# Pocket folding camera drone

**Who and why**
- Travellers and walkers who want aerial photos but won't carry a bag for them.
- Several camera brands will sell it. We build it complete on our own moulding and assembly lines, so tooling can be spread over a steady run.

**Product**
- A foldable quadcopter with a built-in, stabilised camera. It carries no other payload.

**Targets**
- Volume: 60,000 a year.
- Take-off mass: under 250 g with battery, to stay in the lightest regulatory class.
- Folded: within 160 × 95 × 65 mm, blades and feet included.
- Flight: 26 minutes (0.43 h) in still air on one charge, at a mean draw of 37 W.
- Camera: steady picture; tilts from 20° above level to straight down; stays level while the craft banks 25°.
- Hovers hands-off, outdoors and in a room.
- Opens and folds by hand, without tools. The arms stay put in flight and in the pocket, for 5,000 folds.
- The battery is changed by hand and can't be plugged in the wrong way round.
- Our service desk changes an arm or a blade with a screwdriver and no soldering.
- Factory cost: 110 US dollars, battery included.

**Must fit**
- microSD card, 15 × 11 × 1 mm, changed from outside.
- Our existing charger for 7.7 V packs.

**Environment and standards**
- Dry weather, 0 to 40 °C.
- Plastic round the battery cells: UL 94 V-0.

**Shop and suppliers**
- We have moulding, die casting, machining, presswork, rubber and electronics lines. Outside firms supply castings, forgings, extrusions, springs, fasteners, composites, motors, optics and plating.

**Design reasoning**

## What the pocket and 250 g leave

At 249.8 g the craft weighs 2.45 N, so each rotor lifts 0.61 N in hover. For gusts and climbing I size for 1.3 N a rotor, about twice the weight in all. Every later choice is paid for in grams as well as dollars.

The body is 41 mm wide between the arms. Inside 95 mm, that leaves 27 mm on each side for two arms, two motors and their blades.

| Choice | Option | Result |
|---|---|---|
| Stowing | Both arms of a side end to end | 2 × (5 + 70 + 9.6) = 169 mm; the limit is 160 |
| | Both arms side by side | 41 + 4 × 19 = 117 mm; the limit is 95 |
| | **One arm above the other** | 84 mm wide, 142 mm long |
| Rotor | 100 mm | Ideal hover power rises by 19%; the 37 W are already spent |
| | **119 mm** | Neighbouring discs still pass 21 mm apart |
| Cells | Two round 18650 cells | About 94 g, which takes the craft to 276 g |
| | **Two flat pouch cells** | 68 g |

So the front arms fold rearward at the top of the body, and the rear arms fold forward below them. Each swings 120° about an upright hinge. The price is that the rear rotors fly 31 mm lower than the front ones, and that the front arms must open first.

## Short of twenty-six minutes from two cells

37 W for 0.43 h is 15.9 Wh. Two 3.85 V cells in series suit the charger, and at 2,100 mAh they hold 16.2 Wh.

In hover a rotor needs about 5.4 mN m at 7,900 rpm, or 4.5 W at the shaft and 18 W for four. With motors and bridges at about 60% that is 30 W, which leaves 7 W for the electronics. These are estimates to be tested.

At 37 W the pack is flat after 26.2 min, and a craft that runs flat in the air falls. So the flight controller lands it by itself once a tenth of the charge is left. That tenth lasts 2.6 min, enough to sink 150 m at 1 m/s, and leaves 23.6 min of flight.

The pack slides in from the tail between two rails. Keys on its sides meet the rail ends if it is upside down. Two sprung leaves latch it, and pinching them also gives the grip to draw it.

## A hinge that holds without a lock

A clamping screw would need a tool or a knob. Instead a coil spring presses a cam, which turns with the arm, onto a seat keyed in the cover. Ramps hold both ends of the swing, and moulded shoulders are the stops. The spring is 0.8 mm wire, 4.7 mm across. It is squeezed by 1.2 mm at 31 N/mm, which gives 37 N.

| Axis | Needs | Has |
|---|---|---|
| Fold, about the hinge | 17 N mm: 12 from the motor's peak reaction, 5 from the rotor's lean | 37 N × 2.0 mm of cam lift a radian = 74 N mm, before friction |
| Front fold, against tipping | 1.3 N × 74.5 mm = 97 N mm, less about 9 for the arm's weight | 37 N × 4.4 mm = 163 N mm |
| Rotor | 5.4 mN m in hover, 12 at peak | 7 mN m lasting, 12 at peak, with nothing in reserve: the blades' torque has to be measured before release, and a stronger motor chosen if it is higher |
| Gimbal axes | about 0.6 mN m | 1.3 mN m lasting, 2.2 at peak |

The second row sets the spring, because a tipping arm can bring the craft down. Play in the cam's flats and the seat's key can let the spring relax by 0.2 mm, to 31 N. It then still holds 31 N × 4.4 mm = 136 N mm, half as much again as the 88 needed. A 24 N spring of 0.75 mm wire would relax to 20 N and hold 88 N mm, with no margin at full throttle. The price is a harder fold: at the top of the ramp the spring gives 31 N/mm × 1.7 mm = 53 N, which asks for 53 N × 2.0 mm / 70 mm = 1.5 N at the motor, before friction. The harder fold and the cam's wear have to be tested.

The arm itself is hardly loaded. 1.3 N at 63 mm bends the root of the rear bar with 82 N mm, and its section modulus of about 37 mm³ makes that 2 MPa. Room for wires and moulding sets its size.

All four corners use the same pin, spring, cam and seat, inverted in front. That makes 240,000 of each a year, so the cost aim settles the pin: it is cold headed, and only its clip groove and neck are turned.

## Keeping the picture still

Two motorised axes would save a motor of under 3 g but leave the craft's yaw twitches in the picture. I use three small direct-drive motors, for yaw, roll and pitch, and a gyro board on the camera's back. Yaw and roll reach ±30°; pitch runs from +30° to −120°, with stops 5° beyond.

The gimbal's plate stands on four silicone posts with 1.6 mm waists. At about 1.1 MPa they give 3.7 N/mm together. Under about 26 g that is 60 Hz, less than half the rotors' 130 Hz in hover.

## Pieces and processes

| Pieces | Material | Process | What it asks |
|---|---|---|---|
| Frame, covers, arms, strips, legs, gimbal base, camera housing | PC-ABS | Injection moulding | Walls mostly of 1 to 2 mm, draft of 0.6 to 1° on most faces |
| Battery case and lid | PC-ABS V0 | Injection moulding, ultrasonic weld | Rims that meet on one seam |
| Nose insert, power button | PC | Injection moulding | The button is clear, for its lamp |
| Blades, yaw arm, roll yoke, idler hub | PA6-GF30 | Injection moulding | Blade edges of 0.5 mm, the least our mould fills |
| Cam; seat | Acetal; PA6 | Injection moulding | Gates on flats clear of the bore |
| Dampers, board mounts | Silicone | Compression moulding | Lips that pull through their holes |
| Hinge pin; blade screw | 23MnB4; C10C | Cold heading | Rolled M1.6 threads |
| Hinge spring | Spring steel | Coiling | Closed ends |
| Heat sink | Aluminium 3003-H14 | Progressive die | One 0.6 mm sheet |
| Six boards | FR4 | Etching, reflow | |

A die-cast heat sink with 1 mm walls would weigh about 5.6 g against 3.4 g, and the craft has 0.2 g to spare.

Motors, bearings, camera module, cells, connectors, antennas, inserts, clips and small screws are bought.

## Where the boards and wires go

The driver board lies at the rear under the vented top cover, with the satellite board ahead of it. The main board lies under the battery, where its optical and ultrasonic sensors look down for hovering indoors. Its processor sheds 1.2 W into the heat sink. Over both faces, 41 cm², at 10 W/m²K that is a rise of 29 K; it has to be tested, because the plate has only 1.6 mm of air above it and 1.2 mm below. With the arms open, the card enters through the right flank into a push-push socket on the main board. The socket stands 1 mm over the board's edge, so that a locked card ends just inside the flank, where a nail reaches it. The compass sits in the nose, about 50 mm from the battery's plug.

Each motor's three leads run inside the arm and in a groove round the knuckle. They leave on the side that faces the body, so folding hardly changes their length. No gimbal lead passes a motor's shaft: the camera's slim plugs go through the hollow idler bearing, and the leads lie in open channels with free loops at roll and yaw.

## Building and repairing it

1. Build each arm with its motor, leads and hinge set; a clip keeps the set together.
2. Feed the plugs through the open frame and screw each pin into its brass insert.
3. Fit the upper boards, then the main board and heat sink from below.
4. Mount the gimbal and its board, and mate the plugs.
5. Set in the nose insert, close the top cover, then the belly cover.
6. Screw on the front blades and slide in the battery. The rear blades came with their arms.

To change an arm, the desk draws the battery, which hides two cover screws, takes off both covers, unplugs the leads and unscrews one pin.

## Check against the brief

| Target | Verdict |
|---|---|
| 60,000 a year | Not shown: moulding, heading and stamping suit it, but cavities, cycle times and assembly hours have to be worked out before tooling |
| Under 250 g | 249 g, with about 0.5 g for the card socket and 0.3 g for a card, makes 249.8 g. Only 0.2 g is to spare, less than two 34 g cells can vary, so the limit isn't safe yet. The spread of all pieces has to be summed and taken off the mouldings; to be weighed with socket and card |
| Folded size | Met: 142 × 84 × 58 mm over blade hubs and feet, against 160 × 95 × 65 |
| 26 minutes at 37 W | Missed with a safe landing: 16.2 Wh / 37 W = 26.2 min, and the tenth kept for landing costs 2.6 min, which leaves 23.6. To fly 26 minutes and keep that tenth takes 15.9 / 0.9 = 17.7 Wh, which the model's cells don't hold. Larger cells would add about 6 g and break the 250 g, so will the buyer take a shorter flight? The 37 W are to be tested |
| Camera angles | Met in hover: +30° to −120°, roll ±30°. The full 20° up is lost when the nose dips by more than 10°; at a 25° dip it would take +45°. Does the buyer need that? |
| Steady picture, hands-off hover | To be tested |
| Folding by hand | To be tested with the 37 N spring, front arms first: 1.5 N at the motor, before friction |
| Arms stay put | Turning in flight: met, 74 against 17 N mm. Tipping at full throttle: met when new and at nominal sizes, 136 against 88 N mm after play, and to be tested. Those 88 need 0.65 mm of squeeze and 1.0 is left, so wear, creep and the spring's tolerance may take 0.35 mm together; their sum is still to be worked out. Knocks in the pocket: to be tested |
| 5,000 folds | To be tested, on greased acetal against nylon |
| Battery by hand, one way round | Met: the latches open by a pinch, and the keys reach 18.3 mm from the middle where the rails leave 17.05 |
| Screwdriver service | Met: one pin an arm, one screw a blade and leads on plugs, though an arm needs both covers off |
| microSD card | Fits, but isn't settled yet: a slot 12.3 mm wide and 2.8 mm high for the card's 11 × 1 mm, with a push-push socket behind it. The slot leaves 0.9 mm free over the socket, and a card is only about 0.7 mm thick ahead of its lip, so one held too high can slip in there and stick. A lip under the frame must make that gap thinner than the card; it isn't in the model yet, and is to be tested by hand |
| 7.7 V charger | Met for voltage; the fit of its contacts is to be tested |
| 0 to 40 °C, dry | To be tested; there are no seals |
| V-0 round the cells | Met only with a grade that is rated V-0 at the case's 0.95 mm walls |
| 110 dollars | Not costed; the shared hinge set, headed pins and stamped heat sink serve it |

Two more trade-offs are mine. A rear blade passes only about 2.5 mm over its own arm, which has to be tested at full thrust. And the 0.5 mm trailing edges cost some efficiency that a finer mould would win back.

design.py (build123d, millimetres) builds the pieces and their assembly, and ends with product, the parts list, where each made piece names the folder of its shop programs. Its other words: bodies: what moves as one, the first standing still; joins: how the copies of a body hold; joints: a tree, each at 0 in the pose drawn; stops: copies that meet at the end of a range; followers: pushed along until they touch; springs: their two ends; cables: drawn only; order: each copy with the way it comes from, and how far; show: about six seconds of the product at work; limbs: a latch, tab or flap that bends as part of its piece; yearly: how many are made in a year; spec: the ratings, loads, sizes and flows of such a product; drives: what moves each axis; tools: tool points with their payload; balances: it walks, flies, swims or balances. Part 1 of 3:

FILE: design.py
"""Folding camera quadcopter under 250 g, drawn folded. The nose points to -y, the craft's left side to +x."""
import functools
import math

from build123d import *


# Mouldings
WALL, ARM_WALL = 1.0, 1.2
DRAFT, DEEP_DRAFT = 1.0, 0.6
PILOT, CLEAR, HEAD_ROOM, BOSS, WELL = 1.1, 1.6, 3.1, 3.2, 5.0  # round the 1.4 thread-forming screws

# Levels of the body
BELLY_Z, BELLY_SEAM, CHIN_Z, WIDEST_Z, INSERT_Z, SEAM, NOSE_SEAM = 5.0, 13.2, 28.8, 29.5, 35.8, 36.8, 40.6
HULL_X, HULL_FRONT, HULL_REAR, TAIL_Y, FIN_Y = 20.5, -26.0, 60.0, 66.5, 70.5
INSERT_END, SEAM_STEP, TAIL_PANEL_Y = -49.5, (-48.0, -45.5), 53.0

# Top cover. Rim: nose, nose corner, cheek, ear, waist from and to, tail; each x, y and the height at which the bevel starts
RIM = [(0, -71, 41.5), (18.7, -68.6, 41.3), (26.5, -42.5, 42.5), (31.3, -15.5, 43.0), (20.3, 11, 45.6), (20.3, 57, 44.5), (16.5, TAIL_Y, 44.0)]
BEVEL_TOP = [(0, -55, 60), (5, -54, 60), (11, -40, 60), (15.5, -19, 60), (13.5, 8, 60), (13.5, 55, 60), (12, 63, 60)]
# y, crown, crease x and z, width and drop of the spine's flank, x and z of the shoulder's far edge, its bulge
DOME = [(-73, 41.8, 18.8, 40.6, 0.5, 0.25, 24, 37.6, 0.1), (-65, 44.9, 18.2, 43.5, 0.6, 0.3, 25, 40.0, 0.15), (-57, 47.6, 17.6, 46.1, 0.8, 0.45, 26, 40.7, 0.25),
        (-48, 50.0, 16.7, 48.5, 1.1, 0.65, 28, 41.1, 0.4), (-38, 52.1, 15.4, 50.7, 1.5, 0.95, 30, 41.6, 0.55), (-27, 53.8, 14.3, 52.4, 1.9, 1.25, 32, 42.0, 0.7),
        (-14, 54.8, 13.2, 53.5, 2.3, 1.6, 34, 42.1, 0.85), (0, 55.1, 12.3, 54.1, 2.6, 1.9, 34, 42.0, 0.8), (15, 54.9, 11.8, 54.0, 2.7, 2.0, 33, 41.8, 0.75),
        (30, 54.3, 11.6, 53.5, 2.7, 2.0, 31, 41.5, 0.7), (45, 53.3, 11.6, 52.6, 2.7, 2.0, 29, 40.8, 0.6), (58, 51.6, 11.8, 51.0, 2.7, 2.0, 27, 39.0, 0.5),
        (70, 49.0, 12.0, 48.5, 2.7, 2.0, 26, 36.0, 0.4)]
SPINE_VENT, FLANK_VENT = (12.4, 13.7, 10, 47), (18.0, 19.2, 21, 35)  # x from and to, y from and to
FLANK_VENT_SILL = 46.0
COVER_SCREWS = [(19.5, -44, SEAM), (12.3, 62.9, SEAM + 1.7)]  # x, y, foot of the cover's boss

# Nose of the frame: nose, corner, cheek, ear, ledge
CHIN = [[(0, -60.5, CHIN_Z), (14.5, -59, CHIN_Z), (23.4, -40, CHIN_Z), (30.4, -15.5, CHIN_Z), (19, -3, CHIN_Z)],
        [(0, -67.8, INSERT_Z), (17.6, -66.0, INSERT_Z), (25.9, -42.5, INSERT_Z), (31.1, -15.5, INSERT_Z), (19.3, -2.5, INSERT_Z)],
        [(0, -69.8, NOSE_SEAM), (18.5, -67.6, NOSE_SEAM), (26.5, -42.5, NOSE_SEAM), (31.4, -15.5, NOSE_SEAM), (19.5, -2.2, NOSE_SEAM)]]
CHIN_LINE = [(-72, 37.5), (-58, 30.8), (-40, CHIN_Z + 0.1)]
NOSE_CORNER = 1.6
NOSE_WALL, INSERT_RECESS, INSERT_RAMP, INSERT_PEG = 1.4, 0.5, 3.5, (14.5, -60.5)
SILL_Y, CHEEK_Y, CHEEK_Z, CHEEK_T = -29.3, -33.2, CHIN_Z - 0.2, 1.5  # of the gimbal's recess
NOSE_OPENING = [(9, -57.5, 3), (14.5, -52.5, 3), (16.2, -49.5, 3), (16.2, -40, 3), (14.5, -36, 3), (14.5, -26.5, 2)]  # clears the gimbal at full yaw and roll

# Folding arms
KNUCKLE_R, KNUCKLE_H, OPENING, PLAY = 5.0, 8.8, 120, 0.2
FRONT_HINGE, REAR_HINGE = (26, -17, 32.6), (26, 44.5, 13.4)  # x, y and the underside of the knuckle
ARM_INNER, EAR_UNDERSIDE = -3.5, FRONT_HINGE[2] + KNUCKLE_H + 0.3
# From the hinge: y, underside, top of the outer face, top of the inner face
FRONT_BAR = [(0, 0, 8.8, 12.0), (7, 0, 8.8, 12.0), (27, 1.3, 9.1, 12.0), (53.5, 3.6, 9.4, 12.0), (59.5, 2.4, 12.6, 12.8), (69, 2.4, 12.6, 12.8)]
REAR_BAR = [(0, 0, 8.7, 8.8), (7, 0, 8.2, 8.8), (35, 0, 5.8, 7.0), (53, 0, 4.4, 5.0), (61, -4.2, 1.0, 1.1), (69, -4.2, 1.0, 1.1)]
FRONT_POD, REAR_POD = (6, 69.8, 2.4, 13.4), (-5.5, 70.5, -5.1, 1.6)  # from the hinge, on the left side: x, y, bottom, top
POD_R, POD_DRAFT = 9.1, 2.5
LEAN_IN, LEAN_FORWARD = 3.0, 2.5  # of the rotor axes, folded
CHANNEL_RISE = (25.5, 30)  # the front arm's channel is low under the cover's ear
STRIP_T, STRIP_SCREWS, BUMPER_Y = 1.0, {"front": (16, 48), "rear": (17, 34)}, 30
GROOVE_R, GROOVE_W, GROOVE_DEPTH, LEAD_BEND = 3.65, 0.85, 4.0, 2.4  # the leads' way round the knuckle, in the face that lies against the frame
GROOVE_FROM, GROOVE_TO = 125, {"front": 210, "rear": 260}  # degrees from the arm's outer side
LEAD_WINDOW = (-2.0, -0.4, 5.0, 9.4)  # lets the motor's plug out through the rear arm's roof
LEG_TOP, LEG_TIP = (-4.7, 6.4, 2.6, 8.4), (-1.7, 5.6, 2.9, 5.8)  # from the pod's centre: x from and to, y from and to
LEG_FLARE = 0.6  # behind and outside, the leg's top runs out flush with the pod and bears on its rim
LEG_SPIGOT = 4.5  # stands in the pod and takes a knock on the leg
FOOT_TOP, FOOT_TIP, FOOT_TURN, FOOT_PAD = (-4.2, 4.2, 5.2, 8.6), (-2.8, 2.8, 5.7, 8.3), 9, 1.5
REAR_EAR = [(19.8, 32.5), (31, 41.5, 2), (31, 54.6, 1), (27, 54.8, 2), (19.8, 59.5)]
UPPER_EAR_Z, LOWER_EAR_Z, EAR_SLOPE, POST = 26.2, 8.8, 0.6, (23.2, 53.3)
RELIEF_FROM, RELIEF_Z, RELIEF_DRAFT = 6.0, 21.0, 3.0  # from the hinge along the open arm; the upper ear's corner stands back from the spinning blades

# Hinge set, from the mouth of the knuckle's bore toward the frame. The pin and its clip keep it together in the arm, and it is screwed to the frame as one.
PIN_D, PIN_HEAD, PIN_THREAD, PIN_NECK = 2.5, (4.0, 1.0), 2.4, (1.15, 0.5)  # a shoulder screw, whose head and thread take the spring's force
CLIP_GROOVE, CLIP_SLOT, CLIP_D, CLIP_T, CLIP_COLLAR = 1.9, 0.55, 4.5, 0.5, 0.4  # DIN 6799
PIN_SEAT, PAD_D, KNUCKLE_FLOOR = KNUCKLE_H + PLAY + CLIP_T + CLIP_COLLAR, 8.8, 0.8
HEAT_INSERT = (2.6, 2.5)  # M1.6 in brass: the size of its hole, and its length; the knurl, 0.3 larger, melts into the wall
CAM_D, CAM_FLATS, CAM_T, CAM_CUP, CAM_HUB, KEY, KEY_DEPTH = 7.4, 6.0, 1.4, 0.6, 4.4, 4.4, 2.0
GATE_FLAT = 3.3  # from the axis of cam and seat; keeps the gate's vestige off the knuckle's bore
SEAT_TOP, TOOTH, TOOTH_TIP, RAMP = 1.55, 0.95, 9, 27  # tip and ramp in degrees
CAM_LIFT = 0.5  # from either stop onto the land; the rest of the ramp takes up the play of flats and key
CAM_Z, PIN_FROM = SEAT_TOP + TOOTH - CAM_LIFT, -PLAY - KEY_DEPTH
SPRING_WIRE, SPRING_D, SPRING_COILS, SPRING_FREE = 0.8, 4.7, 2.25, 6.4  # 4.2 long when solid, against 4.7 with the cam on its land
SPRING_Z = CAM_Z + CAM_T - CAM_CUP
SPRING_FITTED = KNUCKLE_H - KNUCKLE_FLOOR - SPRING_Z

# Rotor motor, from the underside of its base
MOTOR_SUNK, MOTOR_CIRCLE, MOTOR_BASE_T, POD_FLOOR = 2.2, 12.0, 1.8, 1.2
MOTOR_HOLES = (90, 210, 330)
BELL_D, BELL_Z, SHAFT_D = 17.4, (2.5, 9.1), 2.0
BELL_ROOF = BELL_Z[1] - 2.1
MOTOR_BEARING, MOTOR_BEARING_Z = (5.0, 1.5), (1.0, 5.2)
MOTOR_IRON, MAGNET_GAP = (1.1, 0.6), 1.4  # widths of the stator's teeth and yoke; room between two magnets

# Blades: radius from the pivot, leading edge and its height, trailing edge and its height, thickness
BLADE = [(0.5, 1.8, 3.7, 1.8, 2.7, 1.55), (6.5, 3.7, 4.6, 3.7, 1.5, 1.35), (12.5, 5.1, 5.1, 5.9, 0.6, 1.2), (18.5, 5.7, 5.1, 7.4, 0.1, 1.1), (24.5, 5.7, 4.9, 7.6, 0.0, 1.05),
         (30.5, 5.5, 4.5, 7.1, 0.1, 1.0), (36.5, 5.1, 4.1, 6.3, 0.4, 1.0), (42.5, 4.5, 3.8, 5.3, 0.9, 1.0), (48.5, 3.7, 3.5, 4.2, 1.5, 1.0), (54.5, 2.8, 3.3, 3.1, 2.1, 1.0)]
BLADE_CAMBER = 0.05  # over the chord
BLADE_EDGE = [(0.5, 1.1), (6.5, 0.8), (12.5, 0.5), (54.5, 0.5)]  # radius and thickness of the trailing edge; 0.5 is the least land that fills
AEROFOIL = [(0, 1.35, 0), (0.1, 1.0, 0.7), (0.5, 0.8, 2.0), (0.95, 1.35, 0.4)]  # handles of its two curves, as shares of chord, thickness and camber
BLADE_PIVOT, HUB_D, HUB_H, HUB_WAIST, BLADE_SWING = 5.2, 5.4, 4.9, 3.2, 138
SHOULDER, BLADE_SCREW_HEAD, BLADE_THREAD = (2.4, 3.7), (3.4, 1.1), 2.0
THREAD_D, THREAD_PITCH, THREAD_RELIEF, RECESS_DEPTH = 1.6, 0.35, 0.4, 0.7  # M1.6
THREAD_BLANK = THREAD_D - 0.65 * THREAD_PITCH

# Gimbal, from the middle of the pitch axis
GIMBAL = (0, -50, 16.5)
HOUSING_R, YOKE_X, YOKE_BACK, YOKE_END_H, CROSSBAR_Y = 7.3, (11.5, 15.4), 12.6, 6.7, 10.2
BARREL_R, BARREL_X, LENS_Y, WINDOW_D, CAMERA_BACK = 7.0, 11.2, -9.7, 7.6, 7.2
FACE_RIM, FACE_SUNK = 0.4, 0.15  # of the plate round the lens
MODULE_Y, MODULE_LONG, MODULE_X = LENS_Y + 1.8, 10.8, 3.7
# Camera housing: y, half width, half height, half width of the flats
CAMERA_ROWS = [(LENS_Y, 6.6, 4.5, 5.0), (LENS_Y + 0.4, 7.0, 4.9, 5.3), (-4.5, 8.0, 6.5, 6.6), (0, 8.3, 7.25, 7.2), (4.5, 8.0, 6.4, 7.0), (CAMERA_BACK, 7.4, 5.0, 6.5)]
CAMERA_ROOM = [(LENS_Y + 2, 5.4, 4.1, 4.4), (-4.5, 6.0, 5.4, 5.4), (0, 6.2, 6.15, 5.8), (4.5, 6.1, 5.3, 5.7), (CAMERA_BACK - 1.6, 6.0, 4.7, 5.6)]
CAMERA_SCREWS, CAMERA_SCREW_SEAT = [(5.5, 3.2), (-5.5, -3.2)], 4.8  # x, z, and the y of their heads
CAN_D, CAN_H, STATOR_D, STATOR_Z, FLANGE_D, GIMBAL_MOTOR_H, HOLLOW = 11.0, 3.5, 11.2, (3.8, 5.6), 12.2, 6.2, 2.2
GIMBAL_IRON = (0.7, 0.5)  # widths of the stator's teeth and yoke
STATOR_CIRCLE, STATOR_HOLES = 8.4, (30, 150, 270)  # M1.6 holes in a gimbal motor's flange
BOND = 0.06  # play of a bonded seat
CAN_FLAT, TAB_X, TAB_REACH = 0.3, 2.2, 7.0  # a flat clocks each can; the tab with a stator's solder lands clocks the stator
PITCH_STOPS, STOP_PEG = (-125, 35), (4.7, 5.6, 1.0)  # the idler hub's peg: radii, and how far it enters the camera
PITCH_CAN_X, ROLL_CAN_Y, YAW_CAN_Z, YAW_Y = 8.0, 12.4, 14.9, 4.0
YAW_ARM_Y, LINK_Z, LINK_X, CUP_R = (16.3, 20.6), 12.4, 4.0, 6.6
CHANNEL, YAW_CHANNEL, YOKE_EXIT_X, CROSS_GROOVE, HUB_SLIT = 1.5, 2.0, 8.5, (8.4, 10.2), 1.5  # the leads' ways
IDLER = (4, 9, 4)  # bearing 684
DAMPERS, PEDESTAL_Z, DAMPER_H, DAMPER_NECK = [(7, -61), (18.8, -32)], 34.0, 4.0, 2.6
DAMPER_WAIST = 1.6  # in 30 Shore A the gimbal bounces at 60 Hz, under half the rotors' 130 Hz in hover
BASE_Z = PEDESTAL_Z + DAMPER_H

# Battery and its bay: at the front and at the mouth
BAY_Y, BAY_X, BAY_FLOOR, BAY_ROOF = (-8.7, HULL_REAR), (18.5, 19.1), (15.0, 14.4), (35.0, 35.6)
RAIL_X, RAIL_T, RAIL_Z = (16.45, 17.05), (2.2, 1.0), 26.5
BATTERY_PLAY, BATTERY_SEAM, CONTACT_Z, CASE_WALL, LID_WALL = 0.2, 25.0, 27.4, 0.95, 1.0
PACK_X, PACK_TAIL_X, PACK_KEY = 16.25, 15.0, (18.3, -6)  # the keys run under the rails, and meet their ends if the pack is upside down
LATCH_ROOT, LATCH_END, LATCH_TOP, LATCH_TURN = 45.5, 68.0, BATTERY_SEAM - 0.4, 5.4
LATCH_INNER, LATCH_OUTER, GRIP_RIBS = (17.35, 17.9), (18.75, 18.9), (62, 64.2, 66.4)  # at the root and at the far end
CATCH_Y, CATCH_X = 57.8, 19.95
CELL, CELL_Y, CELL_Z = (30, 60, 8.1), 0.0, 16.25  # with its tape; 1.4 to 2 mm stay free under the lid, a tenth of the stack, for the cells to swell
CELL_TAB, BULKHEAD_Y = (10, 4.3), (-1.2, -0.2)  # the tabs' lands, from the middle of the battery board
PLUG_SCREW, CONTACTS = (6, -11.8), (-2.7, -0.9, 0.9, 2.7)  # blades: minus, thermistor, middle tap, plus
FRONT_WINDOW, REAR_WINDOW, DECK_SLOT = (18, 24.4, -24.2, -10.3), (18.45, 21.6, 41.8, 46.6), (17.2, 18.85, 43.5, 48.5)  # for the leads of the arms

# Boards: height of the underside, and screws
BOARD_T = 1.0
MAIN_Z, MAIN_SCREWS = 9.4, [(13, -5), (13, 47)]
DRIVER_Z, DRIVER_SCREWS = 39.6, [(13.3, 21), (13.3, 54.5)]
SATELLITE_Z, SATELLITE_SCREWS = 41.2, [(12, -5.5), (12, 12)]
MOUNT_LIP, MOUNT_BORE, MOUNT_NECK, MOUNT_D = 1.0, 3.0, 4.2, 5.4
MOUNT_TOP = SATELLITE_Z + BOARD_T + MOUNT_LIP - 0.3  # the screw seats on the spigot and squeezes the rubber by 15%
GIMBAL_BOARD_Z, GIMBAL_BOARD_SCREW = 41.2, (10, -46)
BELLY_SCREWS = [(17.3, -22.4, BELLY_SEAM), (15.8, 56, 8.6)]  # x, y, foot of the frame's boss
FLOW_EYE, SONAR, CARD_Y = (0, 0, 5.0), (0, 43, 10.0), 25.5  # x, y, diameter
MAIN_PLAN = [(14.4, -22.5, 1), (14.4, -12, 1), (17.8, -12, 1), (17.8, 52, 2)]  # left halves of the outlines
DRIVER_PLAN = [(16.4, 18, 2), (16.4, 58, 1), (13.9, 60.5, 1)]
SATELLITE_PLAN = [(6, -15.5, 1), (6, -9.5, 1), (15.5, -9.5, 2), (15.5, 15.7, 2)]
GIMBAL_BOARD_PLAN = [(4, -64, 1), (4, -55, 1), (13, -55, 3), (13, -30.3, 2)]
COMPASS = (0, -61)  # on the gimbal board's tongue, 50 from the battery's current
GYRO_BOARD, GYRO_PADS_Y = (5.8, 10), -3.5
BATTERY_BOARD, BATTERY_BOARD_Y = (29.6, 16.6), -3.0
# Sockets on the boards: x, y, the turn of a mouth that faces -y, and +1 above the board or -1 below it
MOTOR_SOCKETS = [(12.8, 28.5, 90, 1), (-12.8, 28.5, -90, 1), (12.8, 48.5, 90, 1), (-12.8, 48.5, -90, 1)]
DRIVER_LINK, MAIN_LINK = (-5.6, 22, 0, 1), (-8.6, -14.8, 0, 1)
SATELLITE_SOCKET, MAIN_SATELLITE = (0, -12, 0, 1), (0.3, -14.8, 0, 1)
GIMBAL_SOCKET, MAIN_GIMBAL, GYRO_SOCKET = (7.2, -34, 180, 1), (8.6, -14.8, 0, 1), (-1.5, -32.8, 180, 1)
FLEX_SOCKET, CAMERA_SOCKET, ANTENNA_SOCKETS = (1.5, -36.5, 180, -1), (0, -17, 0, -1), [(10.6, -15.8, 0, -1), (-10.6, -15.8, 0, -1)]
CARD_SOCKET, CARD_SOCKET_SIZE = (-18.8, CARD_Y, -90, 1), (14, 15.2, 1.9)  # the place is that of its mouth, 1 over the board's edge
WAYS = {n: 1.2 * n + 1.8 for n in (3, 4, 5)}  # widths of Pico-EZmate headers
COAX_PITCH, COAX_PLUG = 0.4, (2.4, 0.9)  # micro-coaxial connectors; the plug's section passes the idler bearing
COAX_WAYS = {n: COAX_PITCH * n + 2 for n in (4, 12)}
SWITCH, POWER_PADS, PROCESSOR, PATCH = (0, 58.8), [(2.2, 20.8), (-2.2, 20.8)], (3, 22), (0, 3.2)
PATCH_SIZE, PATCH_FEED = 18, 1.5
SINK_T, SINK_RISE, SINK_PLAN, SINK_CORNER, SINK_DIMPLE = 0.6, 1.6, (-17.8, 17.8, -10, 52.2), 2.0, 4.2
SINK_RIBS, SINK_RIB = [(9.6, 21), (14.6, 21)], (34, 1.4, 0.8)  # places; length, width and depth
BUTTON_X, BUTTON_TOP, BUTTON_TRAVEL, BUTTON_PLAY, BUTTON_TONGUE = 3.5, 43.2, 0.3, 0.1, 2.0  # the switch clicks after 0.2
PLUNGER_TIP = 2.1  # from the middle of a Panasonic EVQP7C


def slope(degrees):
    return math.tan(math.radians(degrees))


def polar(radius, degrees, centre=(0, 0)):
    return centre[0] + radius * math.cos(math.radians(degrees)), centre[1] + radius * math.sin(math.radians(degrees))


def between(table, x, column=1):
    """Reads a table of rows at x, along straight lines."""
    a, b = next(((a, b) for a, b in zip(table, table[1:]) if x <= b[0]), table[-2:])
    return a[column] + (b[column] - a[column]) * (x - a[0]) / (b[0] - a[0])


def pairs(places):
    """Each place on the left and on the right."""
    return [(side * p[0], *p[1:]) for p in places for side in (1, -1)]


def whole(half):
    """A symmetric outline from its left half."""
    return [*half, *((-c[0], *c[1:]) for c in reversed(half) if c[0])]


def rectangle(x0, x1, y0, y1, r=0):
    return [(x0, y0, r), (x1, y0, r), (x1, y1, r), (x0, y1, r)]


def moved_in(corners, inset):
    """The corners of an outline that lies further in, each with +1 if it is an outside corner."""
    points = [Vector(c[0], c[1]) for c in corners]
    hand = math.copysign(1, sum(a.cross(b).Z for a, b in zip(points, points[1:] + points[:1])))
    out = []
    for a, b, c in zip(points[-1:] + points[:-1], points, points[1:] + points[:1]):
        u, v = (Vector(0, 0, hand).cross(w.normalized()) for w in (b - a, c - b))
        out.append((b + (u + v) * (inset / (1 + u.dot(v))), math.copysign(1, u.cross(v).Z * hand)))
    return out


def outline(corners, z=0.0, inset=0.0):
    """A closed wire through corners (x, y) or (x, y, radius)."""
    moved = moved_in(corners, inset)
    points, ends = [p + Vector(0, 0, z) for p, _ in moved], []
    for k, (b, corner) in enumerate(zip(points, corners)):
        u, v = (b - points[k - 1]).normalized(), (points[(k + 1) % len(points)] - b).normalized()
        run = max(corner[2] - inset * moved[k][1], 0.1) * slope(u.get_angle(v) / 2) if corner[2:] and corner[2] else 0
        ends.append((b - u * run, b + v * run, u, run))
    edges = []
    for (start, end, way, run), after in zip(ends, ends[1:] + ends[:1]):
        edges += ([Edge.make_tangent_arc(start, way, end)] if run else []) + [Edge.make_line(end, after[0])]
    return Wire(edges)


def stack(corners, *levels):
    """A solid of one outline through levels (z, inset)."""
    return Solid.make_loft([outline(corners, z, inset) for z, inset in levels], ruled=True)


def drafted(corners, z0, z1, inset=0.0, draft=DRAFT):
    """A prism that has its size at z0 and narrows toward z1."""
    return stack(corners, (z0, inset), (z1, inset + abs(z1 - z0) * slope(draft)))


def block(x0, x1, y0, y1, z0, z1):
    return Solid.make_box(abs(x1 - x0), abs(y1 - y0), abs(z1 - z0), Plane((min(x0, x1), min(y0, y1), min(z0, z1))))


def along_x(profile, x0, x1):
    """A prism from a profile of (y, z)."""
    return Solid.extrude(Plane.YZ.offset(x0) * Face(outline(profile)), (x1 - x0, 0, 0))


def along_y(profile, y0, y1):
    """A prism from a profile of (x, z)."""
    return Solid.extrude(Plane.XZ.offset(-y0) * Face(outline(profile)), (0, y1 - y0, 0))


def turned(profile, x=0.0, y=0.0):
    """A solid of revolution about an upright axis, from a closed profile of (radius, z)."""
    return Pos(x, y) * Solid.revolve(Plane.XZ * Face(outline(profile)), 360, Axis.Z)


def rod(x, y, *levels):
    """A round solid through levels (z, diameter)."""
    return turned([(0, levels[0][0]), *((d / 2, z) for z, d in levels), (0, levels[-1][0])], x, y)


def peg(x, y, root, tip, d, draft=DRAFT):
    """A drafted boss or core pin that is d across at its tip."""
    return rod(x, y, (root, d + 2 * abs(tip - root) * slope(draft)), (tip, d))


def pilot_hole(x, y, mouth, end):
    """The cored hole of a thread-forming screw, with its lead-in."""
    way = math.copysign(1, end - mouth)
    return rod(x, y, (mouth - way * 0.05, PILOT + 0.4), (mouth + way * 0.15, PILOT + 0.04), (end, PILOT - 0.04))


def screw_well(x, y, mouth, seat, end):
    """Room for a screw's head from mouth to seat, and for its shank on to end."""
    return rod(x, y, (mouth, HEAD_ROOM + 2 * abs(seat - mouth) * slope(DEEP_DRAFT)), (seat, HEAD_ROOM), (seat, CLEAR), (end, CLEAR))


def both(*solids):
    """The solids and their mirror images on the right side."""
    return [*solids, *(s.mirror(Plane.YZ) for s in solids)]


def cut(*solids):
    add(list(solids), mode=Mode.SUBTRACT)


X_WARD, Y_WARD = Rot(0, 90, 0), Rot(-90, 0, 0)  # lay an upright shape along +x or +y


# ---------------------------------------------------------------- Body

def rim(half, inset=0.0, drop=0.0, z=None):
    """A ring round the body from its left half: the nose and both cheeks are arcs, the rest is straight."""
    corners = whole(half)
    p = [Vector(q.X, q.Y, c[2] - drop if z is None else z) for (q, _), c in zip(moved_in(corners, inset), corners)]
    straight = [Edge.make_line(a, b) for a, b in zip(p[3:-3], p[4:-2])]
    nose, cheek = Edge.make_three_point_arc(p[-1], p[0], p[1]), Edge.make_three_point_arc(*p[1:4])
    u, v = 1 - NOSE_CORNER / nose.length, NOSE_CORNER / cheek.length
    corner, cheek = Edge.make_bezier(nose @ u, p[1], cheek @ v), cheek.trim(v, 1)
    right = lambda q: Vector(-q.X, q.Y, q.Z)
    return Wire([nose.trim(1 - u, u), corner, cheek, *straight, Edge.make_three_point_arc(p[-3], p[-2], right(cheek @ 0)), Edge.make_bezier(right(cheek @ 0), p[-1], right(nose @ u))])


def dome_section(row, inset):
    y, crown, crease_x, crease_z, width, drop, far_x, far_z, bulge = row
    crease = Vector(crease_x - 0.35 * inset, y, crease_z - 1.2 * inset)
    foot = crease + Vector(width, 0, -drop)
    far = Vector(far_x - 0.5 * inset, y, far_z - 1.25 * inset)
    middle = (foot + far) / 2 + (far - foot).normalized().cross(Vector(0, 1, 0)) * bulge
    low = Vector(far.X, y, 25)
    right = lambda v: Vector(-v.X, v.Y, v.Z)
    return Wire([Edge.make_three_point_arc(right(crease), (0, y, crown - 1.25 * inset), crease), Edge.make_line(crease, foot),
                 Edge.make_three_point_arc(foot, middle, far), Edge.make_line(far, low), Edge.make_line(low, right(low)), Edge.make_line(right(low), right(far)),
                 Edge.make_three_point_arc(right(far), right(middle), right(foot)), Edge.make_line(right(foot), right(crease))])


@functools.cache
def cover_body(inset=0.0):
    """The top cover's outside, or the room that lies inset within it."""
    dome = Solid.make_loft([dome_section(row, inset) for row in DOME])
    skirt = Solid.make_loft([rim(RIM, inset - 0.25, z=30 - inset), rim(RIM, inset, 0.35 * inset), rim(BEVEL_TOP, 1.2 * inset)], ruled=True)
    return (dome & skirt).solid()


def under_seam(x=40.0, far=80.0, floor=20.0):
    """All that lies under the stepped seam of cover and frame."""
    return along_x([(-far, floor), (-far, NOSE_SEAM), (SEAM_STEP[0], NOSE_SEAM), (SEAM_STEP[1], SEAM), (far, SEAM), (far, floor)], -x, x)


def notch(hinge, way, reach, flank):
    """Plan of the recess for an arm's root; its slanted wall stops the open arm. way: +1 if the arm lies rearward."""
    angle = -way * OPENING
    foot, heading = polar(KNUCKLE_R + 0.03, angle, hinge), angle + way * 90
    corner = polar((flank - foot[0]) / math.cos(math.radians(heading)), heading, foot)
    out = polar(16, heading, foot)
    return [(*corner, 3.5), out, (out[0], hinge[1] + way * reach), (flank, hinge[1] + way * reach)]


def cover_notch():
    return drafted(notch(FRONT_HINGE, 1, 29, HULL_X - 0.1), SEAM - 1, EAR_UNDERSIDE)


def hinge_way(kind):
    """From an arm to its hinge set: a front knuckle stands on the frame and opens upward, a rear one hangs under it."""
    return Pos(0, 0, KNUCKLE_H) * Rot(0, 180, 0) if kind == "front" else Pos()


def at_hinge(kind):
    """Where the cam seat of a left hinge stands."""
    hinge, way = (FRONT_HINGE, -1) if kind == "front" else (REAR_HINGE, 1)
    return Pos(*hinge) * Rot(0, 0, way * OPENING / 2) * hinge_way(kind)


def hinge_pad(kind):
    """The frame's face on which a knuckle turns."""
    return at_hinge(kind) * peg(0, 0, KNUCKLE_H + 0.5, KNUCKLE_H, PAD_D)


def pin_socket(kind):
    """Room for a hinge pin's clip, and the hole for the insert into which the pin is screwed."""
    d, long = HEAT_INSERT
    return at_hinge(kind) * rod(0, 0, (KNUCKLE_H - 1, CLIP_D + 0.4), (PIN_SEAT, CLIP_D + 0.3), (PIN_SEAT, d + 0.3), (PIN_SEAT + 0.15, d), (PIN_SEAT + long + 0.8, d - 0.05))


def cam_socket(kind):
    """The square pocket in a cover that takes a cam seat's key, with round room for the pin's head; its lead-in turns the seat into line."""
    key = stack(rectangle(-KEY / 2, KEY / 2, -KEY / 2, KEY / 2, 0.8), (PIN_FROM - 0.3, -0.03), (-PLAY - 0.45, -0.06), (-PLAY, -0.5))
    key += peg(0, 0, PIN_FROM, PIN_FROM - PIN_HEAD[1] - 0.3, PIN_HEAD[0] + 0.3)
    return [at_hinge(kind) * key, at_hinge(kind) * rod(0, 0, (-PLAY - 0.1, CAM_D + 0.4), (0, CAM_D + 0.5))]


def cover_vents():
    x, _, y0, y1 = FLANK_VENT
    slots = [drafted(rectangle(*vent, 0.4), 56, FLANK_VENT_SILL - 1.5, -0.1, DEEP_DRAFT) for vent in (SPINE_VENT, FLANK_VENT)]
    return both(*slots, drafted(rectangle(x + 0.5, x + 4, y0, y1), 56, FLANK_VENT_SILL, -0.13, DEEP_DRAFT))


def button_notch():
    return drafted(rectangle(-BUTTON_X, BUTTON_X, TAIL_Y - 2, TAIL_Y + 2), SEAM - 1, BUTTON_TOP + 0.2, -0.28)


def make_top_cover():
    ear_pocket = notch(FRONT_HINGE, 1, 29, HULL_X - 0.1)
    with BuildPart() as room:
        add(cover_body(WALL))
        with BuildPart(mode=Mode.SUBTRACT):  # the walls round the arm roots
            add(both(drafted(ear_pocket, 58, 28, -WALL - 0.25, 0.5)))
            cut(*both(drafted(ear_pocket, 28, 58, 0.0, 0.5)))
        cut(*(peg(x, y, 58, z - (z == SEAM), BOSS, DEEP_DRAFT) for x, y, z in pairs(COVER_SCREWS)))
        x, y, z = COVER_SCREWS[1]  # webs from the tail bosses to the wall, and the collar of the flank's vent
        cut(*both(drafted(rectangle(x - 1.3, x + 1.3, y, TAIL_Y), z, 58, 0, -0.5)))
        cut(*both(drafted(rectangle(*FLANK_VENT), FLANK_VENT_SILL - 1, 58, -WALL, -DEEP_DRAFT)))
    with BuildPart() as cover:
        add(cover_body())
        fin = [(12.2, 52), (14.6, 52), (15.4, TAIL_Y - 1), (15.2, FIN_Y, 0.8), (12.8, FIN_Y, 0.8)]
        add(both(drafted(fin, SEAM - 1, 55) & along_x([(50, 30), (50, 51.2), (FIN_Y + 1, 50.1), (FIN_Y + 1, 30)], 0, 20)))
        cut(room.part)
        cut(under_seam(), *both(cover_notch()))
        x, y, _ = FRONT_HINGE  # a boss over each front hinge, joined to the ear's rim
        add(both(drafted(rectangle(x - CAM_D / 2, x + 9, y - CAM_D / 2, y + CAM_D / 2, CAM_D / 2 - 0.2), EAR_UNDERSIDE, 50, 0, -DRAFT) & cover_body(WALL / 2)))
        cut(*both(cam_socket("front")[0]), *cover_vents(), button_notch())
        cut(*(pilot_hole(x, y, z, z + 4.6) for x, y, z in pairs(COVER_SCREWS)))
        crown = between(DOME, TAIL_PANEL_Y) + 0.1
        with BuildSketch(Plane.XZ.offset(-TAIL_PANEL_Y)):  # seam of the tail panel
            with BuildLine():
                arc = ThreePointArc((-11, crown - 0.8), (0, crown - 0.25), (11, crown - 0.8))
                Polyline(arc @ 1, (11, 58), (-11, 58), arc @ 0)
            make_face()
        extrude(amount=0.3, both=True, mode=Mode.SUBTRACT)
    return cover.part


@functools.cache
def nose_body(inset=0.0, lift=0.0):
    """The frame's nose with its leaning chin; inset and lift give the room inside."""
    rings = [rim(ring, inset) for ring in CHIN] + [rim(CHIN[-1], inset - 0.02, z=NOSE_SEAM + 1 + inset)]
    line = [Vector(-40, y, z + lift) for y, z in CHIN_LINE]
    floor = Wire([Edge.make_three_point_arc(*line), *Wire.make_polygon([line[2], (-40, 5, line[2].Z), (-40, 5, 50), (-40, line[0].Y, 50), line[0]], close=False).edges()])
    return (Solid.make_loft(rings, ruled=True) & Solid.extrude(Face(floor), (80, 0, 0))).solid()


def hull_plan(front=HULL_FRONT):
    return rectangle(-HULL_X, HULL_X, front, HULL_REAR, 0.6)


def bay():
    """The battery's bay, with a rail on each side; it widens toward the tail."""
    sections = []
    for y in (BAY_Y[0], BAY_Y[1] + 2):
        x, low, high, rail_x, rail = (between(list(zip(BAY_Y, size)), y) for size in (BAY_X, BAY_FLOOR, BAY_ROOF, RAIL_X, RAIL_T))
        half = [(x, low), (x, RAIL_Z - rail / 2), (rail_x, RAIL_Z - rail / 2), (rail_x, RAIL_Z + rail / 2), (x, RAIL_Z + rail / 2), (x, high)]
        sections.append(Plane.XZ.offset(-y) * outline(whole(half)))
    return Solid.make_loft(sections, ruled=True)


def ear_roof(drop=0.0):
    """All under the sloping top of the rear upper ear."""
    x = REAR_EAR[1][0]
    return along_y([(10, 0), (10, UPPER_EAR_Z - drop + (x - 10) * EAR_SLOPE), (x + 1, UPPER_EAR_Z - drop - EAR_SLOPE), (x + 1, 0)], 20, 70)


def blade_relief():
    """Room for the blades' tips at the corner of the rear upper ear; the arm's stop stands under it."""
    return Pos(*REAR_HINGE[:2]) * Rot(0, 0, OPENING - 90) * drafted(rectangle(RELIEF_FROM, 12, -0.5, 11), RELIEF_Z, SEAM, 0, -RELIEF_DRAFT)


def tail_screw_slots(end=TAIL_Y + 1):
    """Room for the heads of the tail screws; open behind, so that the bay's core draws out."""
    x, y, z = COVER_SCREWS[1]
    r = HEAD_ROOM / 2
    wide = r + (end - y + r) * slope(DRAFT)
    return both(Solid.extrude(Face(outline([(x - r, y - r, 1.5), (x + r, y - r, 1.5), (x + wide, end), (x - wide, end)], z - 1.2)), (0, 0, -3)))


def plug_window():
    """The way of the battery plug's blades."""
    return drafted(rectangle(-4.3, 4.3, BAY_Y[0] - 2, BAY_Y[0] + 4.6), SEAM + 1, CONTACT_Z - 2.6, -0.1)


def front_window():
    """Behind a front knuckle; the arm's leads swing in it as they enter the well."""
    return drafted(rectangle(*FRONT_WINDOW), SEAM + 1, FRONT_HINGE[2] + 0.6)


def rear_window():
    """From the hollow of a rear ear into the top corner of the bay."""
    return drafted(rectangle(*REAR_WINDOW), BELLY_SEAM - 1, SEAM, 0, DEEP_DRAFT) & ear_roof(1.4)


def front_notch():
    return notch(FRONT_HINGE, 1, 22, HULL_X - 0.3)


def ledge_room():
    """The recess above the ledge on which a front arm turns."""
    return drafted(front_notch(), 45, FRONT_HINGE[2] - PLAY, -12.6 * slope(DRAFT))


def well_bosses():
    """Screw bosses on the walls of the well, left side: for the belly and the battery plug."""
    (bx, by, bz), (px, py) = BELLY_SCREWS[0], PLUG_SCREW
    return [([(bx - 1.7, HULL_FRONT + 0.6), (19.9, HULL_FRONT + 0.6), (19.9, by + 1.7), (bx - 1.7, by + 1.7, 1.2)], bz, bz + 5.5),
            ([(px - 1.6, py - 1.6, 1), (px + 1.6, py - 1.6, 1), (px + 1.6, BAY_Y[0] - 0.7), (px - 1.6, BAY_Y[0] - 0.7)], SEAM, SEAM - 4.5)]


def make_frame():
    ear = REAR_HINGE[2] + KNUCKLE_H + 0.3
    with BuildPart() as room:  # inside the nose
        add(nose_body(NOSE_WALL, NOSE_WALL) & block(-40, 40, -80, HULL_FRONT + 4, 0, 60))
        cut(*both(drafted(front_notch(), 20, 45, -1.45, DEEP_DRAFT)))
        cut(*(peg(x, y, 25, PEDESTAL_Z, 6.8) for x, y in pairs(DAMPERS)))
        cut(*(peg(x, y, 25, z, WELL) for x, y, z in pairs(COVER_SCREWS[:1])))
        cut(*(peg(x, y, 25, INSERT_Z, BOSS) for x, y in pairs([INSERT_PEG])))
    with BuildPart() as upper_ear:
        add(drafted(REAR_EAR, 36, BELLY_SEAM, -0.1, DEEP_DRAFT) & ear_roof())
        cut(drafted(notch(REAR_HINGE, -1, 16, HULL_X - 0.4), BELLY_SEAM - 1, ear, -0.02, 0.5))
        add(hinge_pad("rear"))
        hollow = drafted([(21, 35.2), (25.4, 38.7), (25.4, 49.5), (21, 47.1)], ear - 1, 35) & ear_roof(1.4)  # the leads rise and swing in it
        cut(hollow - peg(*REAR_HINGE[:2], 36, ear - 2, CLIP_D + 1.6, DEEP_DRAFT))
        cut(pin_socket("rear"), peg(*POST, BELLY_SEAM - 1, 28, 3.3, DEEP_DRAFT), peg(27.2, 49.7, ear - 1, UPPER_EAR_Z, 1.6), blade_relief())
    with BuildPart() as frame:
        add(nose_body())
        cut(*both(ledge_room()))
        add(stack(hull_plan(), (BELLY_SEAM, 0.17), (WIDEST_Z, 0), (SEAM, 0.08)))
        add(drafted(whole([(20.3, HULL_REAR - 3), (16.6, TAIL_Y + 0.15)]), BAY_ROOF[1], SEAM))  # shelf under the tail
        add(both(upper_ear.part))
        cut(block(-40, 40, -80, 80, 21, 60) - under_seam())
        cut(along_x([(-80, INSERT_Z), (INSERT_END - 0.5, INSERT_Z), (INSERT_END, NOSE_SEAM + 1), (-80, NOSE_SEAM + 1)], -40, 40))
        cut(room.part)
        cut(stack(whole(NOSE_OPENING), (25, -0.1), (36, 0.1)))
        well = rectangle(-19.0, 19.0, HULL_FRONT + 1.55, BAY_Y[0] - 1.55, 1)  # the leads pass through here
        cut(stack(well, (BELLY_SEAM - 1, -0.17), (WIDEST_Z, 0), (SEAM + 1, -0.1)))
        cut(bay())
        for y0, y1 in ((-2, 9), (15, 33), (36, 51)):  # windows in deck and floor
            cut(drafted(rectangle(-9.5, 9.5, y0, y1, 2), SEAM + 1, BAY_ROOF[0] - 1), drafted(rectangle(-11, 11, y0, y1 - 1, 2), BELLY_SEAM - 1, BAY_FLOOR[0] + 1))
        cut(*both(drafted(rectangle(18.6, CATCH_X + 0.45, CATCH_Y - 3.6, CATCH_Y + 0.3, 0.3), BELLY_SEAM - 1, LATCH_TOP + 0.6, 0, DEEP_DRAFT)))  # for the battery's catches
        # Bosses
        add([peg(x, y, SEAM - 0.3, z, WELL) for x, y, z in pairs(COVER_SCREWS[1:])])
        add(both(*(drafted(*boss) for boss in well_bosses())))
        add([peg(x, y, BELLY_SEAM + 0.3, z, BOSS) for x, y, z in pairs(BELLY_SCREWS[1:])])
        add([peg(x, y, BELLY_SEAM + 0.3, MAIN_Z + BOARD_T, BOSS) for x, y in pairs(MAIN_SCREWS)])
        add([peg(x, y, SEAM - 0.3, DRIVER_Z, BOSS) for x, y in pairs(DRIVER_SCREWS)])
        add([rod(x, y, (SEAM - 0.3, MOUNT_NECK + 0.4), (SATELLITE_Z - MOUNT_LIP, MOUNT_NECK + 0.25), (SATELLITE_Z - MOUNT_LIP, MOUNT_BORE + 0.04), (MOUNT_TOP, MOUNT_BORE - 0.04))
             for x, y in pairs(SATELLITE_SCREWS)])
        add([rod(x, y, (INSERT_Z - 0.3, 1.5), (INSERT_Z + 1.7, 1.45), (INSERT_Z + 2, 1.0)) for x, y in pairs([INSERT_PEG])])
        for y0, y1 in ((0, 40), (50, 56)):  # lips that locate the cover
            add(both(stack(rectangle(18.3, 19.3, y0, y1), (SEAM - 0.3, 0), (SEAM + 0.9, 0.02), (SEAM + 1.2, 0.15))))
        add(both(hinge_pad("front")))
        # Holes and ways
        cut(*both(pin_socket("front")))
        cut(*(rod(x, y, (25, 5.0), (PEDESTAL_Z - WALL, 4.7), (PEDESTAL_Z - WALL, DAMPER_NECK), (PEDESTAL_Z + 1, DAMPER_NECK)) for x, y in pairs(DAMPERS)))
        cut(*(screw_well(x, y, 26, z - 1.2, z + 1) for x, y, z in pairs(COVER_SCREWS[:1])))
        cut(*tail_screw_slots(), *(rod(x, y, (SEAM, CLEAR), (z + 1, CLEAR)) for x, y, z in pairs(COVER_SCREWS[1:])))
        cut(*(pilot_hole(x, y, z, z + 4.5) for x, y, z in pairs(BELLY_SCREWS)))
        cut(*(pilot_hole(x, y, MAIN_Z + BOARD_T, BAY_FLOOR[0] + 0.5) for x, y in pairs(MAIN_SCREWS)))
        cut(*(pilot_hole(x, y, DRIVER_Z, BAY_ROOF[0] - 0.5) for x, y in pairs(DRIVER_SCREWS)))
        cut(*(pilot_hole(x, y, MOUNT_TOP, SEAM + 0.4) for x, y in pairs(SATELLITE_SCREWS)))
        cut(*(pilot_hole(x, y, SEAM, SEAM - 5) for x, y in pairs([PLUG_SCREW])))
        cut(plug_window())
        cut(*both(front_window(), rear_window(), drafted(rectangle(*DECK_SLOT), SEAM + 1, BAY_ROOF[0] - 0.5)))
        cut(drafted(rectangle(-BUTTON_TONGUE - PLAY, BUTTON_TONGUE + PLAY, TAIL_Y - WALL - 1.7, TAIL_Y - WALL), SEAM + 1, BAY_ROOF[1] - 0.5))  # for the button's tongue
        cut(*both(drafted(rectangle(HULL_X - 0.4, 22, 19.7, 20.4), BELLY_SEAM - 1, SEAM + 1, 0, 0)))  # seam line in the flank
    return frame.part


def cheek_x(ring, y):
    """Half the width of a ring of the nose at y."""
    cheek = Edge.make_three_point_arc(*ring[1:4])
    return cheek.arc_center.X + math.sqrt(cheek.radius ** 2 - (y - cheek.arc_center.Y) ** 2)


def make_nose_insert():
    with BuildPart() as insert:
        add(nose_body(INSERT_RECESS))
        cut(nose_body(INSERT_RECESS + 1.2))
        ramp = [(INSERT_END - INSERT_RAMP, INSERT_RECESS + 0.05), (INSERT_END, -0.05), (INSERT_END, 1.2), (INSERT_END - INSERT_RAMP, 1.2)]  # each end rises to the frame's face
        add(both(Solid.make_loft([outline([(cheek_x(ring, y) - inset, y) for y, inset in ramp], ring[0][2]) for ring in CHIN[1:]], ruled=True)))
        for side in (1, -1):  # eyes for the frame's pegs
            x, y = INSERT_PEG
            eye = drafted([(side * (x - 1.8), y + 1.8, 1.5), (side * (x - 1.8), y - 7), (side * (x + 6), y - 7), (side * (x + 6), y + 1.8)], INSERT_Z, INSERT_Z + 1.1)
            add(eye & nose_body(INSERT_RECESS + 0.5))
            cut(rod(side * x, y, (INSERT_Z - 1, 1.62), (INSERT_Z + 2, 1.58)))
        add(along_x([(-80, INSERT_Z), (INSERT_END - 0.6, INSERT_Z), (INSERT_END - 0.2, NOSE_SEAM - 0.05), (-80, NOSE_SEAM - 0.05)], -40, 40), mode=Mode.INTERSECT)
    return insert.part


def belly_room(inset):
    """The room that lies inset within the belly's chamfered tub."""
    return stack(hull_plan(), (BELLY_Z + inset, 2.3 + 0.45 * inset), (BELLY_Z + 2 + 0.45 * inset, 0.28 + inset), (BELLY_SEAM + inset, 0.17 + inset))


def belly_openings():
    """For the downward sensors and the cooling air."""
    eyes = [peg(x, y, BELLY_Z - 1, BELLY_Z + 2, d + 0.5) for x, y, d in (FLOW_EYE, SONAR)]
    return eyes + both(*(drafted(rectangle(2.5, 13, y, y + 2, 0.9), BELLY_Z - 1, BELLY_Z + 2) for y in (-19, -15, 10, 14, 18, 22, 26, 30)))


def gimbal_recess(front=-40.0):
    return drafted(rectangle(-HULL_X + CHEEK_T, HULL_X - CHEEK_T, front, HULL_FRONT + 0.35), CHIN_Z + 1, BELLY_Z + 1.2, 0, DEEP_DRAFT)


def card_slot():
    """For a microSD card, 11 x 1."""
    return drafted(rectangle(-HULL_X - 1, -HULL_X + 2, CARD_Y - 6.2, CARD_Y + 6.2), BELLY_SEAM + 1, MAIN_Z + BOARD_T)


def make_belly_cover():
    with BuildPart() as belly:
        add(stack(hull_plan(CHEEK_Y - 4), (BELLY_Z, 2.3), (BELLY_Z + 2, 0.28), (BELLY_SEAM, 0.17), (CHIN_Z, 0.02)))
        add(along_x([(SILL_Y + 0.3, BELLY_Z - 1), (TAIL_Y, BELLY_Z - 1), (TAIL_Y, BELLY_SEAM), (HULL_FRONT + 0.05, BELLY_SEAM), (HULL_FRONT - 0.2, CHEEK_Z),
                     (CHEEK_Y, CHEEK_Z), (SILL_Y - 1.9, 16)], -30, 30), mode=Mode.INTERSECT)
        cut(gimbal_recess())
        ear = [(HULL_X - 3, REAR_EAR[0][1]), *REAR_EAR, (HULL_X - 3, REAR_EAR[-1][1])]
        add(both(stack(ear, (LOWER_EAR_Z, 0.9), (LOWER_EAR_Z + 2, 0.2), (BELLY_SEAM, 0.14))))
        cut(belly_room(WALL))
        for x, y, z in BELLY_SCREWS:  # a boss in each corner
            way, r = math.copysign(1, y), WELL / 2
            corner = [(x - r, y - way * r, r - 0.3), (HULL_X, y - way * r), (HULL_X, y + way * 5), (x - r, y + way * 5)]
            add(both((drafted(corner, z, BELLY_Z, 0, -DRAFT) & belly_room(WALL / 2)).solid()))
        cut(*(screw_well(x, y, BELLY_Z - 1, z - 1.2, z + 1) for x, y, z in pairs(BELLY_SCREWS)))
        cut(*both(drafted([(25.6, 49.6), (29.7, 47.6), (29.7, 53.4, 0.5), (25.9, 53.5, 0.5)], BELLY_SEAM + 1, LOWER_EAR_Z + 1.3)))  # cores out the ears
        add([rod(x, y, (BELLY_SEAM - 0.5, 3.45), (BELLY_SEAM + 1, 3.4), (BELLY_SEAM + 1.4, 2.7)) for x, y in pairs([POST])])  # pegs that locate it
        cut(*both(*cam_socket("rear"), peg(*POST, LOWER_EAR_Z - 1, BELLY_SEAM - 1.2, 3.0), peg(22.6, 39.4, LOWER_EAR_Z - 1, BELLY_SEAM - 1.2, 2.6)))
        cut(*belly_openings(), card_slot())
    return belly.part


# ---------------------------------------------------------------- Arms
# An arm is built along +y from its hinge with its outer face toward +x: the left front arm and the right rear arm. The other two are mirrored.

ARMS = {"front": (FRONT_BAR, FRONT_POD), "rear": (REAR_BAR, (-REAR_POD[0], *REAR_POD[1:]))}


def motor_seat(kind, hand=1):
    """Where the motor's base stands in its arm; hand is -1 in a mirrored arm."""
    x, y, _, top = ARMS[kind][1]
    return Pos(hand * x, y, top) * Rot(LEAN_FORWARD * (1 if kind == "front" else -1), -LEAN_IN * hand, 0) * Pos(0, 0, -MOTOR_SUNK)


def bar(kind, inset=0.0, start=0.0):
    """The arm's bar; inset gives the channel, open below."""
    rows, sections = ARMS[kind][0], []
    steps = CHANNEL_RISE if inset and kind == "front" else ()
    for y in sorted({start, *steps, *(r[0] for r in rows if r[0] > max([start + 1, *steps]))}):
        low, outer, inner = (between(rows, y, k) for k in (1, 2, 3))
        if steps and y <= steps[0]:
            outer = inner = KNUCKLE_H
        low, outer, inner = low - 1.5 - 3 * inset, outer - inset, inner - 1.05 * inset - 0.3 * inset * (inner - outer > 2)
        x = lambda side, z: (KNUCKLE_R if side > 0 else ARM_INNER) - side * (inset + z * slope(DRAFT))
        sections.append(Plane.XZ.offset(-y) * outline([(x(1, low), low), (x(1, outer), outer), (x(-1, inner), inner), (x(-1, low), low)]))
    return Solid.make_loft(sections, ruled=True)


def pod(kind, inset=0.0):
    """The motor's pod, a cone that widens downward; the front one swells behind for the leg."""
    x, y, low, top = ARMS[kind][1]
    body = peg(x, y, low - 3 * inset, top + 2, 2 * (POD_R - inset) - 4 * slope(POD_DRAFT), POD_DRAFT)
    if kind == "front":
        swell = rectangle(x + LEG_TOP[0], x + LEG_TOP[1], y, y + LEG_TOP[3], 1.6)
        body += stack(swell, (low - 3 * inset, inset - 0.75), (low + 2, inset - 0.65), (top - 0.8, inset + 1.9))
    return body


def underside(kind, lift=0.0):
    """All that lies under the arm's lower edge, with the pod's lower rim."""
    rows, (x, y, low, _) = ARMS[kind]
    line = [(-30, 0), *((r[0], r[1]) for r in rows[1:-1]), (rows[-2][0] + 1.2, low), (100, low)]
    return along_x([(-30, -50), *((y, z + lift) for y, z in line), (100, -50)], -40, 40)


def strip_screws(kind):
    """x, y and the height at which strip and arm meet."""
    rows, (x, y, low, _) = ARMS[kind]
    places = [(1.4, s, between(rows, s) + STRIP_T + 0.8) for s in STRIP_SCREWS[kind]]
    return places + [(*polar(5.8, 30, (x, y)), low + STRIP_T + 0.8)] * (kind == "rear")


def arm_screws(kind):
    """The strip's screws and, in front, the leg's."""
    x, y, low, _ = FRONT_POD
    return strip_screws(kind) + [(x, y, low + STRIP_T + 0.8)] * (kind == "front")


def lead_way(kind):
    """Plan of the opening from the channel into the pod."""
    x, y, _, _ = ARMS[kind][1]
    inner, outer = ARM_INNER + ARM_WALL, KNUCKLE_R - ARM_WALL
    return [(inner, y - 12), (outer, y - 12), (outer, y - 8.2), (x + 0.8, y - 6.8), (x + 0.8, y - 4.3), (x - 2.6, y - 4.3), (inner, y - 7.5)]


def lead_opening(kind):
    _, y, low, top = ARMS[kind][1]
    return drafted([(px, max(py, y - 10.2)) for px, py in lead_way(kind)], low - 2, top - 1.8, -0.12, 0.5)

def groove_bends(kind):
    """The leads' way round a knuckle as arcs: centre, radius, from and to. It ends at the knuckle's back, which always faces the body."""
    entry, leaving = (polar(GROOVE_R + LEAD_BEND, angle) for angle in (GROOVE_FROM, GROOVE_TO[kind]))
    bends = [(entry, LEAD_BEND, 20, GROOVE_FROM - 180), ((0, 0), GROOVE_R, GROOVE_FROM, GROOVE_TO[kind])]
    return bends + [(leaving, LEAD_BEND, GROOVE_TO[kind] - 180, GROOVE_TO[kind] - 255)] * (kind == "front")


def lead_groove(kind):
    """The groove in which the leads lie one above the other: under a front knuckle and out through its rim, on top of a rear one."""
    def plan(z, half):
        sides = [[Edge.make_three_point_arc(*((*polar(radius + aside * math.copysign(1, b - a), angle, centre), z) for angle in (a, (a + b) / 2, b)))
                  for centre, radius, a, b in groove_bends(kind)] for aside in (half, -half)]
        return Wire([*sides[0], Edge.make_line(sides[0][-1] @ 1, sides[1][-1] @ 1), *sides[1], Edge.make_line(sides[1][0] @ 0, sides[0][0] @ 0)])

    floor, mouth = (GROOVE_DEPTH, -0.5) if kind == "front" else (KNUCKLE_H - GROOVE_DEPTH, KNUCKLE_H + 0.5)
    groove = Solid.make_loft([plan(floor, GROOVE_W / 2), plan(mouth, GROOVE_W / 2 + (GROOVE_DEPTH + 0.5) * slope(DEEP_DRAFT))], ruled=True)
    return [groove] + [drafted(rectangle(*LEAD_WINDOW, 0.4), floor + 0.2, mouth, 0, -DEEP_DRAFT)] * (kind == "rear")


def hinge_bore():
    """For seat, cam, spring and pin, each with its lead-in."""
    step, floor, spring = CAM_Z + CAM_T + CAM_LIFT + 0.15, KNUCKLE_H - KNUCKLE_FLOOR, SPRING_D + PLAY
    flats = [Pos(0, 0, z) * cam_outline(grow, lead) for z, grow, lead in ((SEAT_TOP, 0.1, 0.35), (CAM_Z + 0.1, 0.1, 0), (step, 0.08, 0))]
    return [rod(0, 0, (-0.05, CAM_D + 0.7), (0.25, CAM_D + 0.25), (SEAT_TOP + 0.05, CAM_D + 0.22)), Solid.make_loft(flats, ruled=True),
            rod(0, 0, (step - 0.05, spring + 0.6), (step + 0.25, spring + 0.06), (floor, spring), (floor, PIN_D + 0.6), (floor + 0.2, PIN_D + PLAY), (KNUCKLE_H + 1, PIN_D + PLAY))]


def cam_outline(grow=0.0, lead=0.0):
    """The round with two flats by which the arm turns its cam."""
    r, x = CAM_D / 2 + grow, CAM_FLATS / 2 + grow + lead
    y = math.sqrt(r * r - x * x)
    return Wire([Edge.make_three_point_arc((x, y), (0, r), (-x, y)), Edge.make_line((-x, y), (-x, -y)),
                 Edge.make_three_point_arc((-x, -y), (0, -r), (x, -y)), Edge.make_line((x, -y), (x, y))])


@functools.cache
def arm(kind):
    rows, (x, y, low, top) = ARMS[kind]
    seat = motor_seat(kind)
    with BuildPart() as part:
        add(bar(kind))
        if kind == "front":  # the root is lower where it lies under the cover's ear
            ear = [(p[0] - FRONT_HINGE[0], p[1] - FRONT_HINGE[1]) for p in RIM[3:5]]
            cut(drafted([*ear, (-12, ear[1][1]), (-12, -6), (ear[0][0], -6)], 15, KNUCKLE_H, -0.7), peg(0, 0, 15, KNUCKLE_H, 19))
        add(rod(0, 0, (0, 2 * KNUCKLE_R - 0.02), (KNUCKLE_H - 0.15, 2 * KNUCKLE_R - 0.2), (KNUCKLE_H, 2 * KNUCKLE_R - 0.45)))
        add(pod(kind) - seat * block(-20, 20, -20, 20, MOTOR_SUNK, 20))
        flank = HULL_X - FRONT_HINGE[0] + (0.0 if kind == "front" else -0.08)
        add(drafted(rectangle(flank, ARM_INNER + 0.6, BUMPER_Y - 0.8, BUMPER_Y + 0.8), between(rows, BUMPER_Y) - 0.3, between(rows, BUMPER_Y) + 2.5))  # folded stop
        cut(underside(kind))
        # Channel, motor seat and hinge bore
        cut(bar(kind, ARM_WALL, KNUCKLE_R + 0.2) & drafted(rectangle(-9, 9, KNUCKLE_R + 0.2, y - 9.4), -9, 15))
        cut(pod(kind, WALL) & seat * block(-20, 20, -20, 20, -20, -POD_FLOOR))
        cut(seat * rod(0, 0, (0, 2 * POD_R - 2.3), (MOTOR_SUNK + 0.2, 2 * POD_R - 1.85), (6, 2 * POD_R + 0.2)))
        cut(lead_opening(kind))
        for sx, sy, sz in strip_screws(kind):
            if sy < y - POD_R:
                boss = [(sx - 1.5, sy - 1.5, 1.2), (KNUCKLE_R, sy - 1.5), (KNUCKLE_R, sy + 1.5), (sx - 1.5, sy + 1.5, 1.2)]
                add(drafted(boss, sz, 14, 0, -DRAFT) & bar(kind, ARM_WALL / 2, KNUCKLE_R))
            else:
                add(rod(sx, sy, (sz, 3.1), (top - MOTOR_SUNK - 0.6, 3.2), (top - 0.5, 3.1)))
            cut(pilot_hole(sx, sy, sz, sz + 3.5))
        if kind == "front":
            add(peg(x, y, top - MOTOR_SUNK - 0.6, low + STRIP_T + 0.8, BOSS))
            cut(pilot_hole(x, y, low + STRIP_T + 0.8, low + 6.5))
        cut(*(seat * rod(*polar(MOTOR_CIRCLE / 2, a), (-POD_FLOOR - 3, 4.1), (-POD_FLOOR, 3.5), (-POD_FLOOR, 2.0), (0.2, 1.75)) for a in MOTOR_HOLES))
        cut(*(hinge_way(kind) * room for room in hinge_bore()))
        cut(*lead_groove(kind))
    return part.part


def cap(kind):
    """The lid under a pod."""
    low = ARMS[kind][1][2]
    plan = (pod(kind, WALL + 0.12) & block(-30, 30, 40, 100, low, low + ARM_WALL)).faces().sort_by(Axis.Z)[-1]
    return Solid.extrude(plan, (0, 0, -ARM_WALL))


def tapered_limb(top, tip, z, length, pad=0.0, corner=1.2):
    """A leg or foot from its two rectangles, bevelled at the tip; a seam sets off its pad."""
    levels = [(pad, 0), (pad - 0.1, 0.12), (0.4, 0.17), (0, 0.5)] if pad else [(0.5, 0), (0, 0.4)]
    return Solid.make_loft([outline(rectangle(*top, corner), z), *(outline(rectangle(*tip, 0.8), z - length + rise, inset) for rise, inset in levels)], ruled=True)
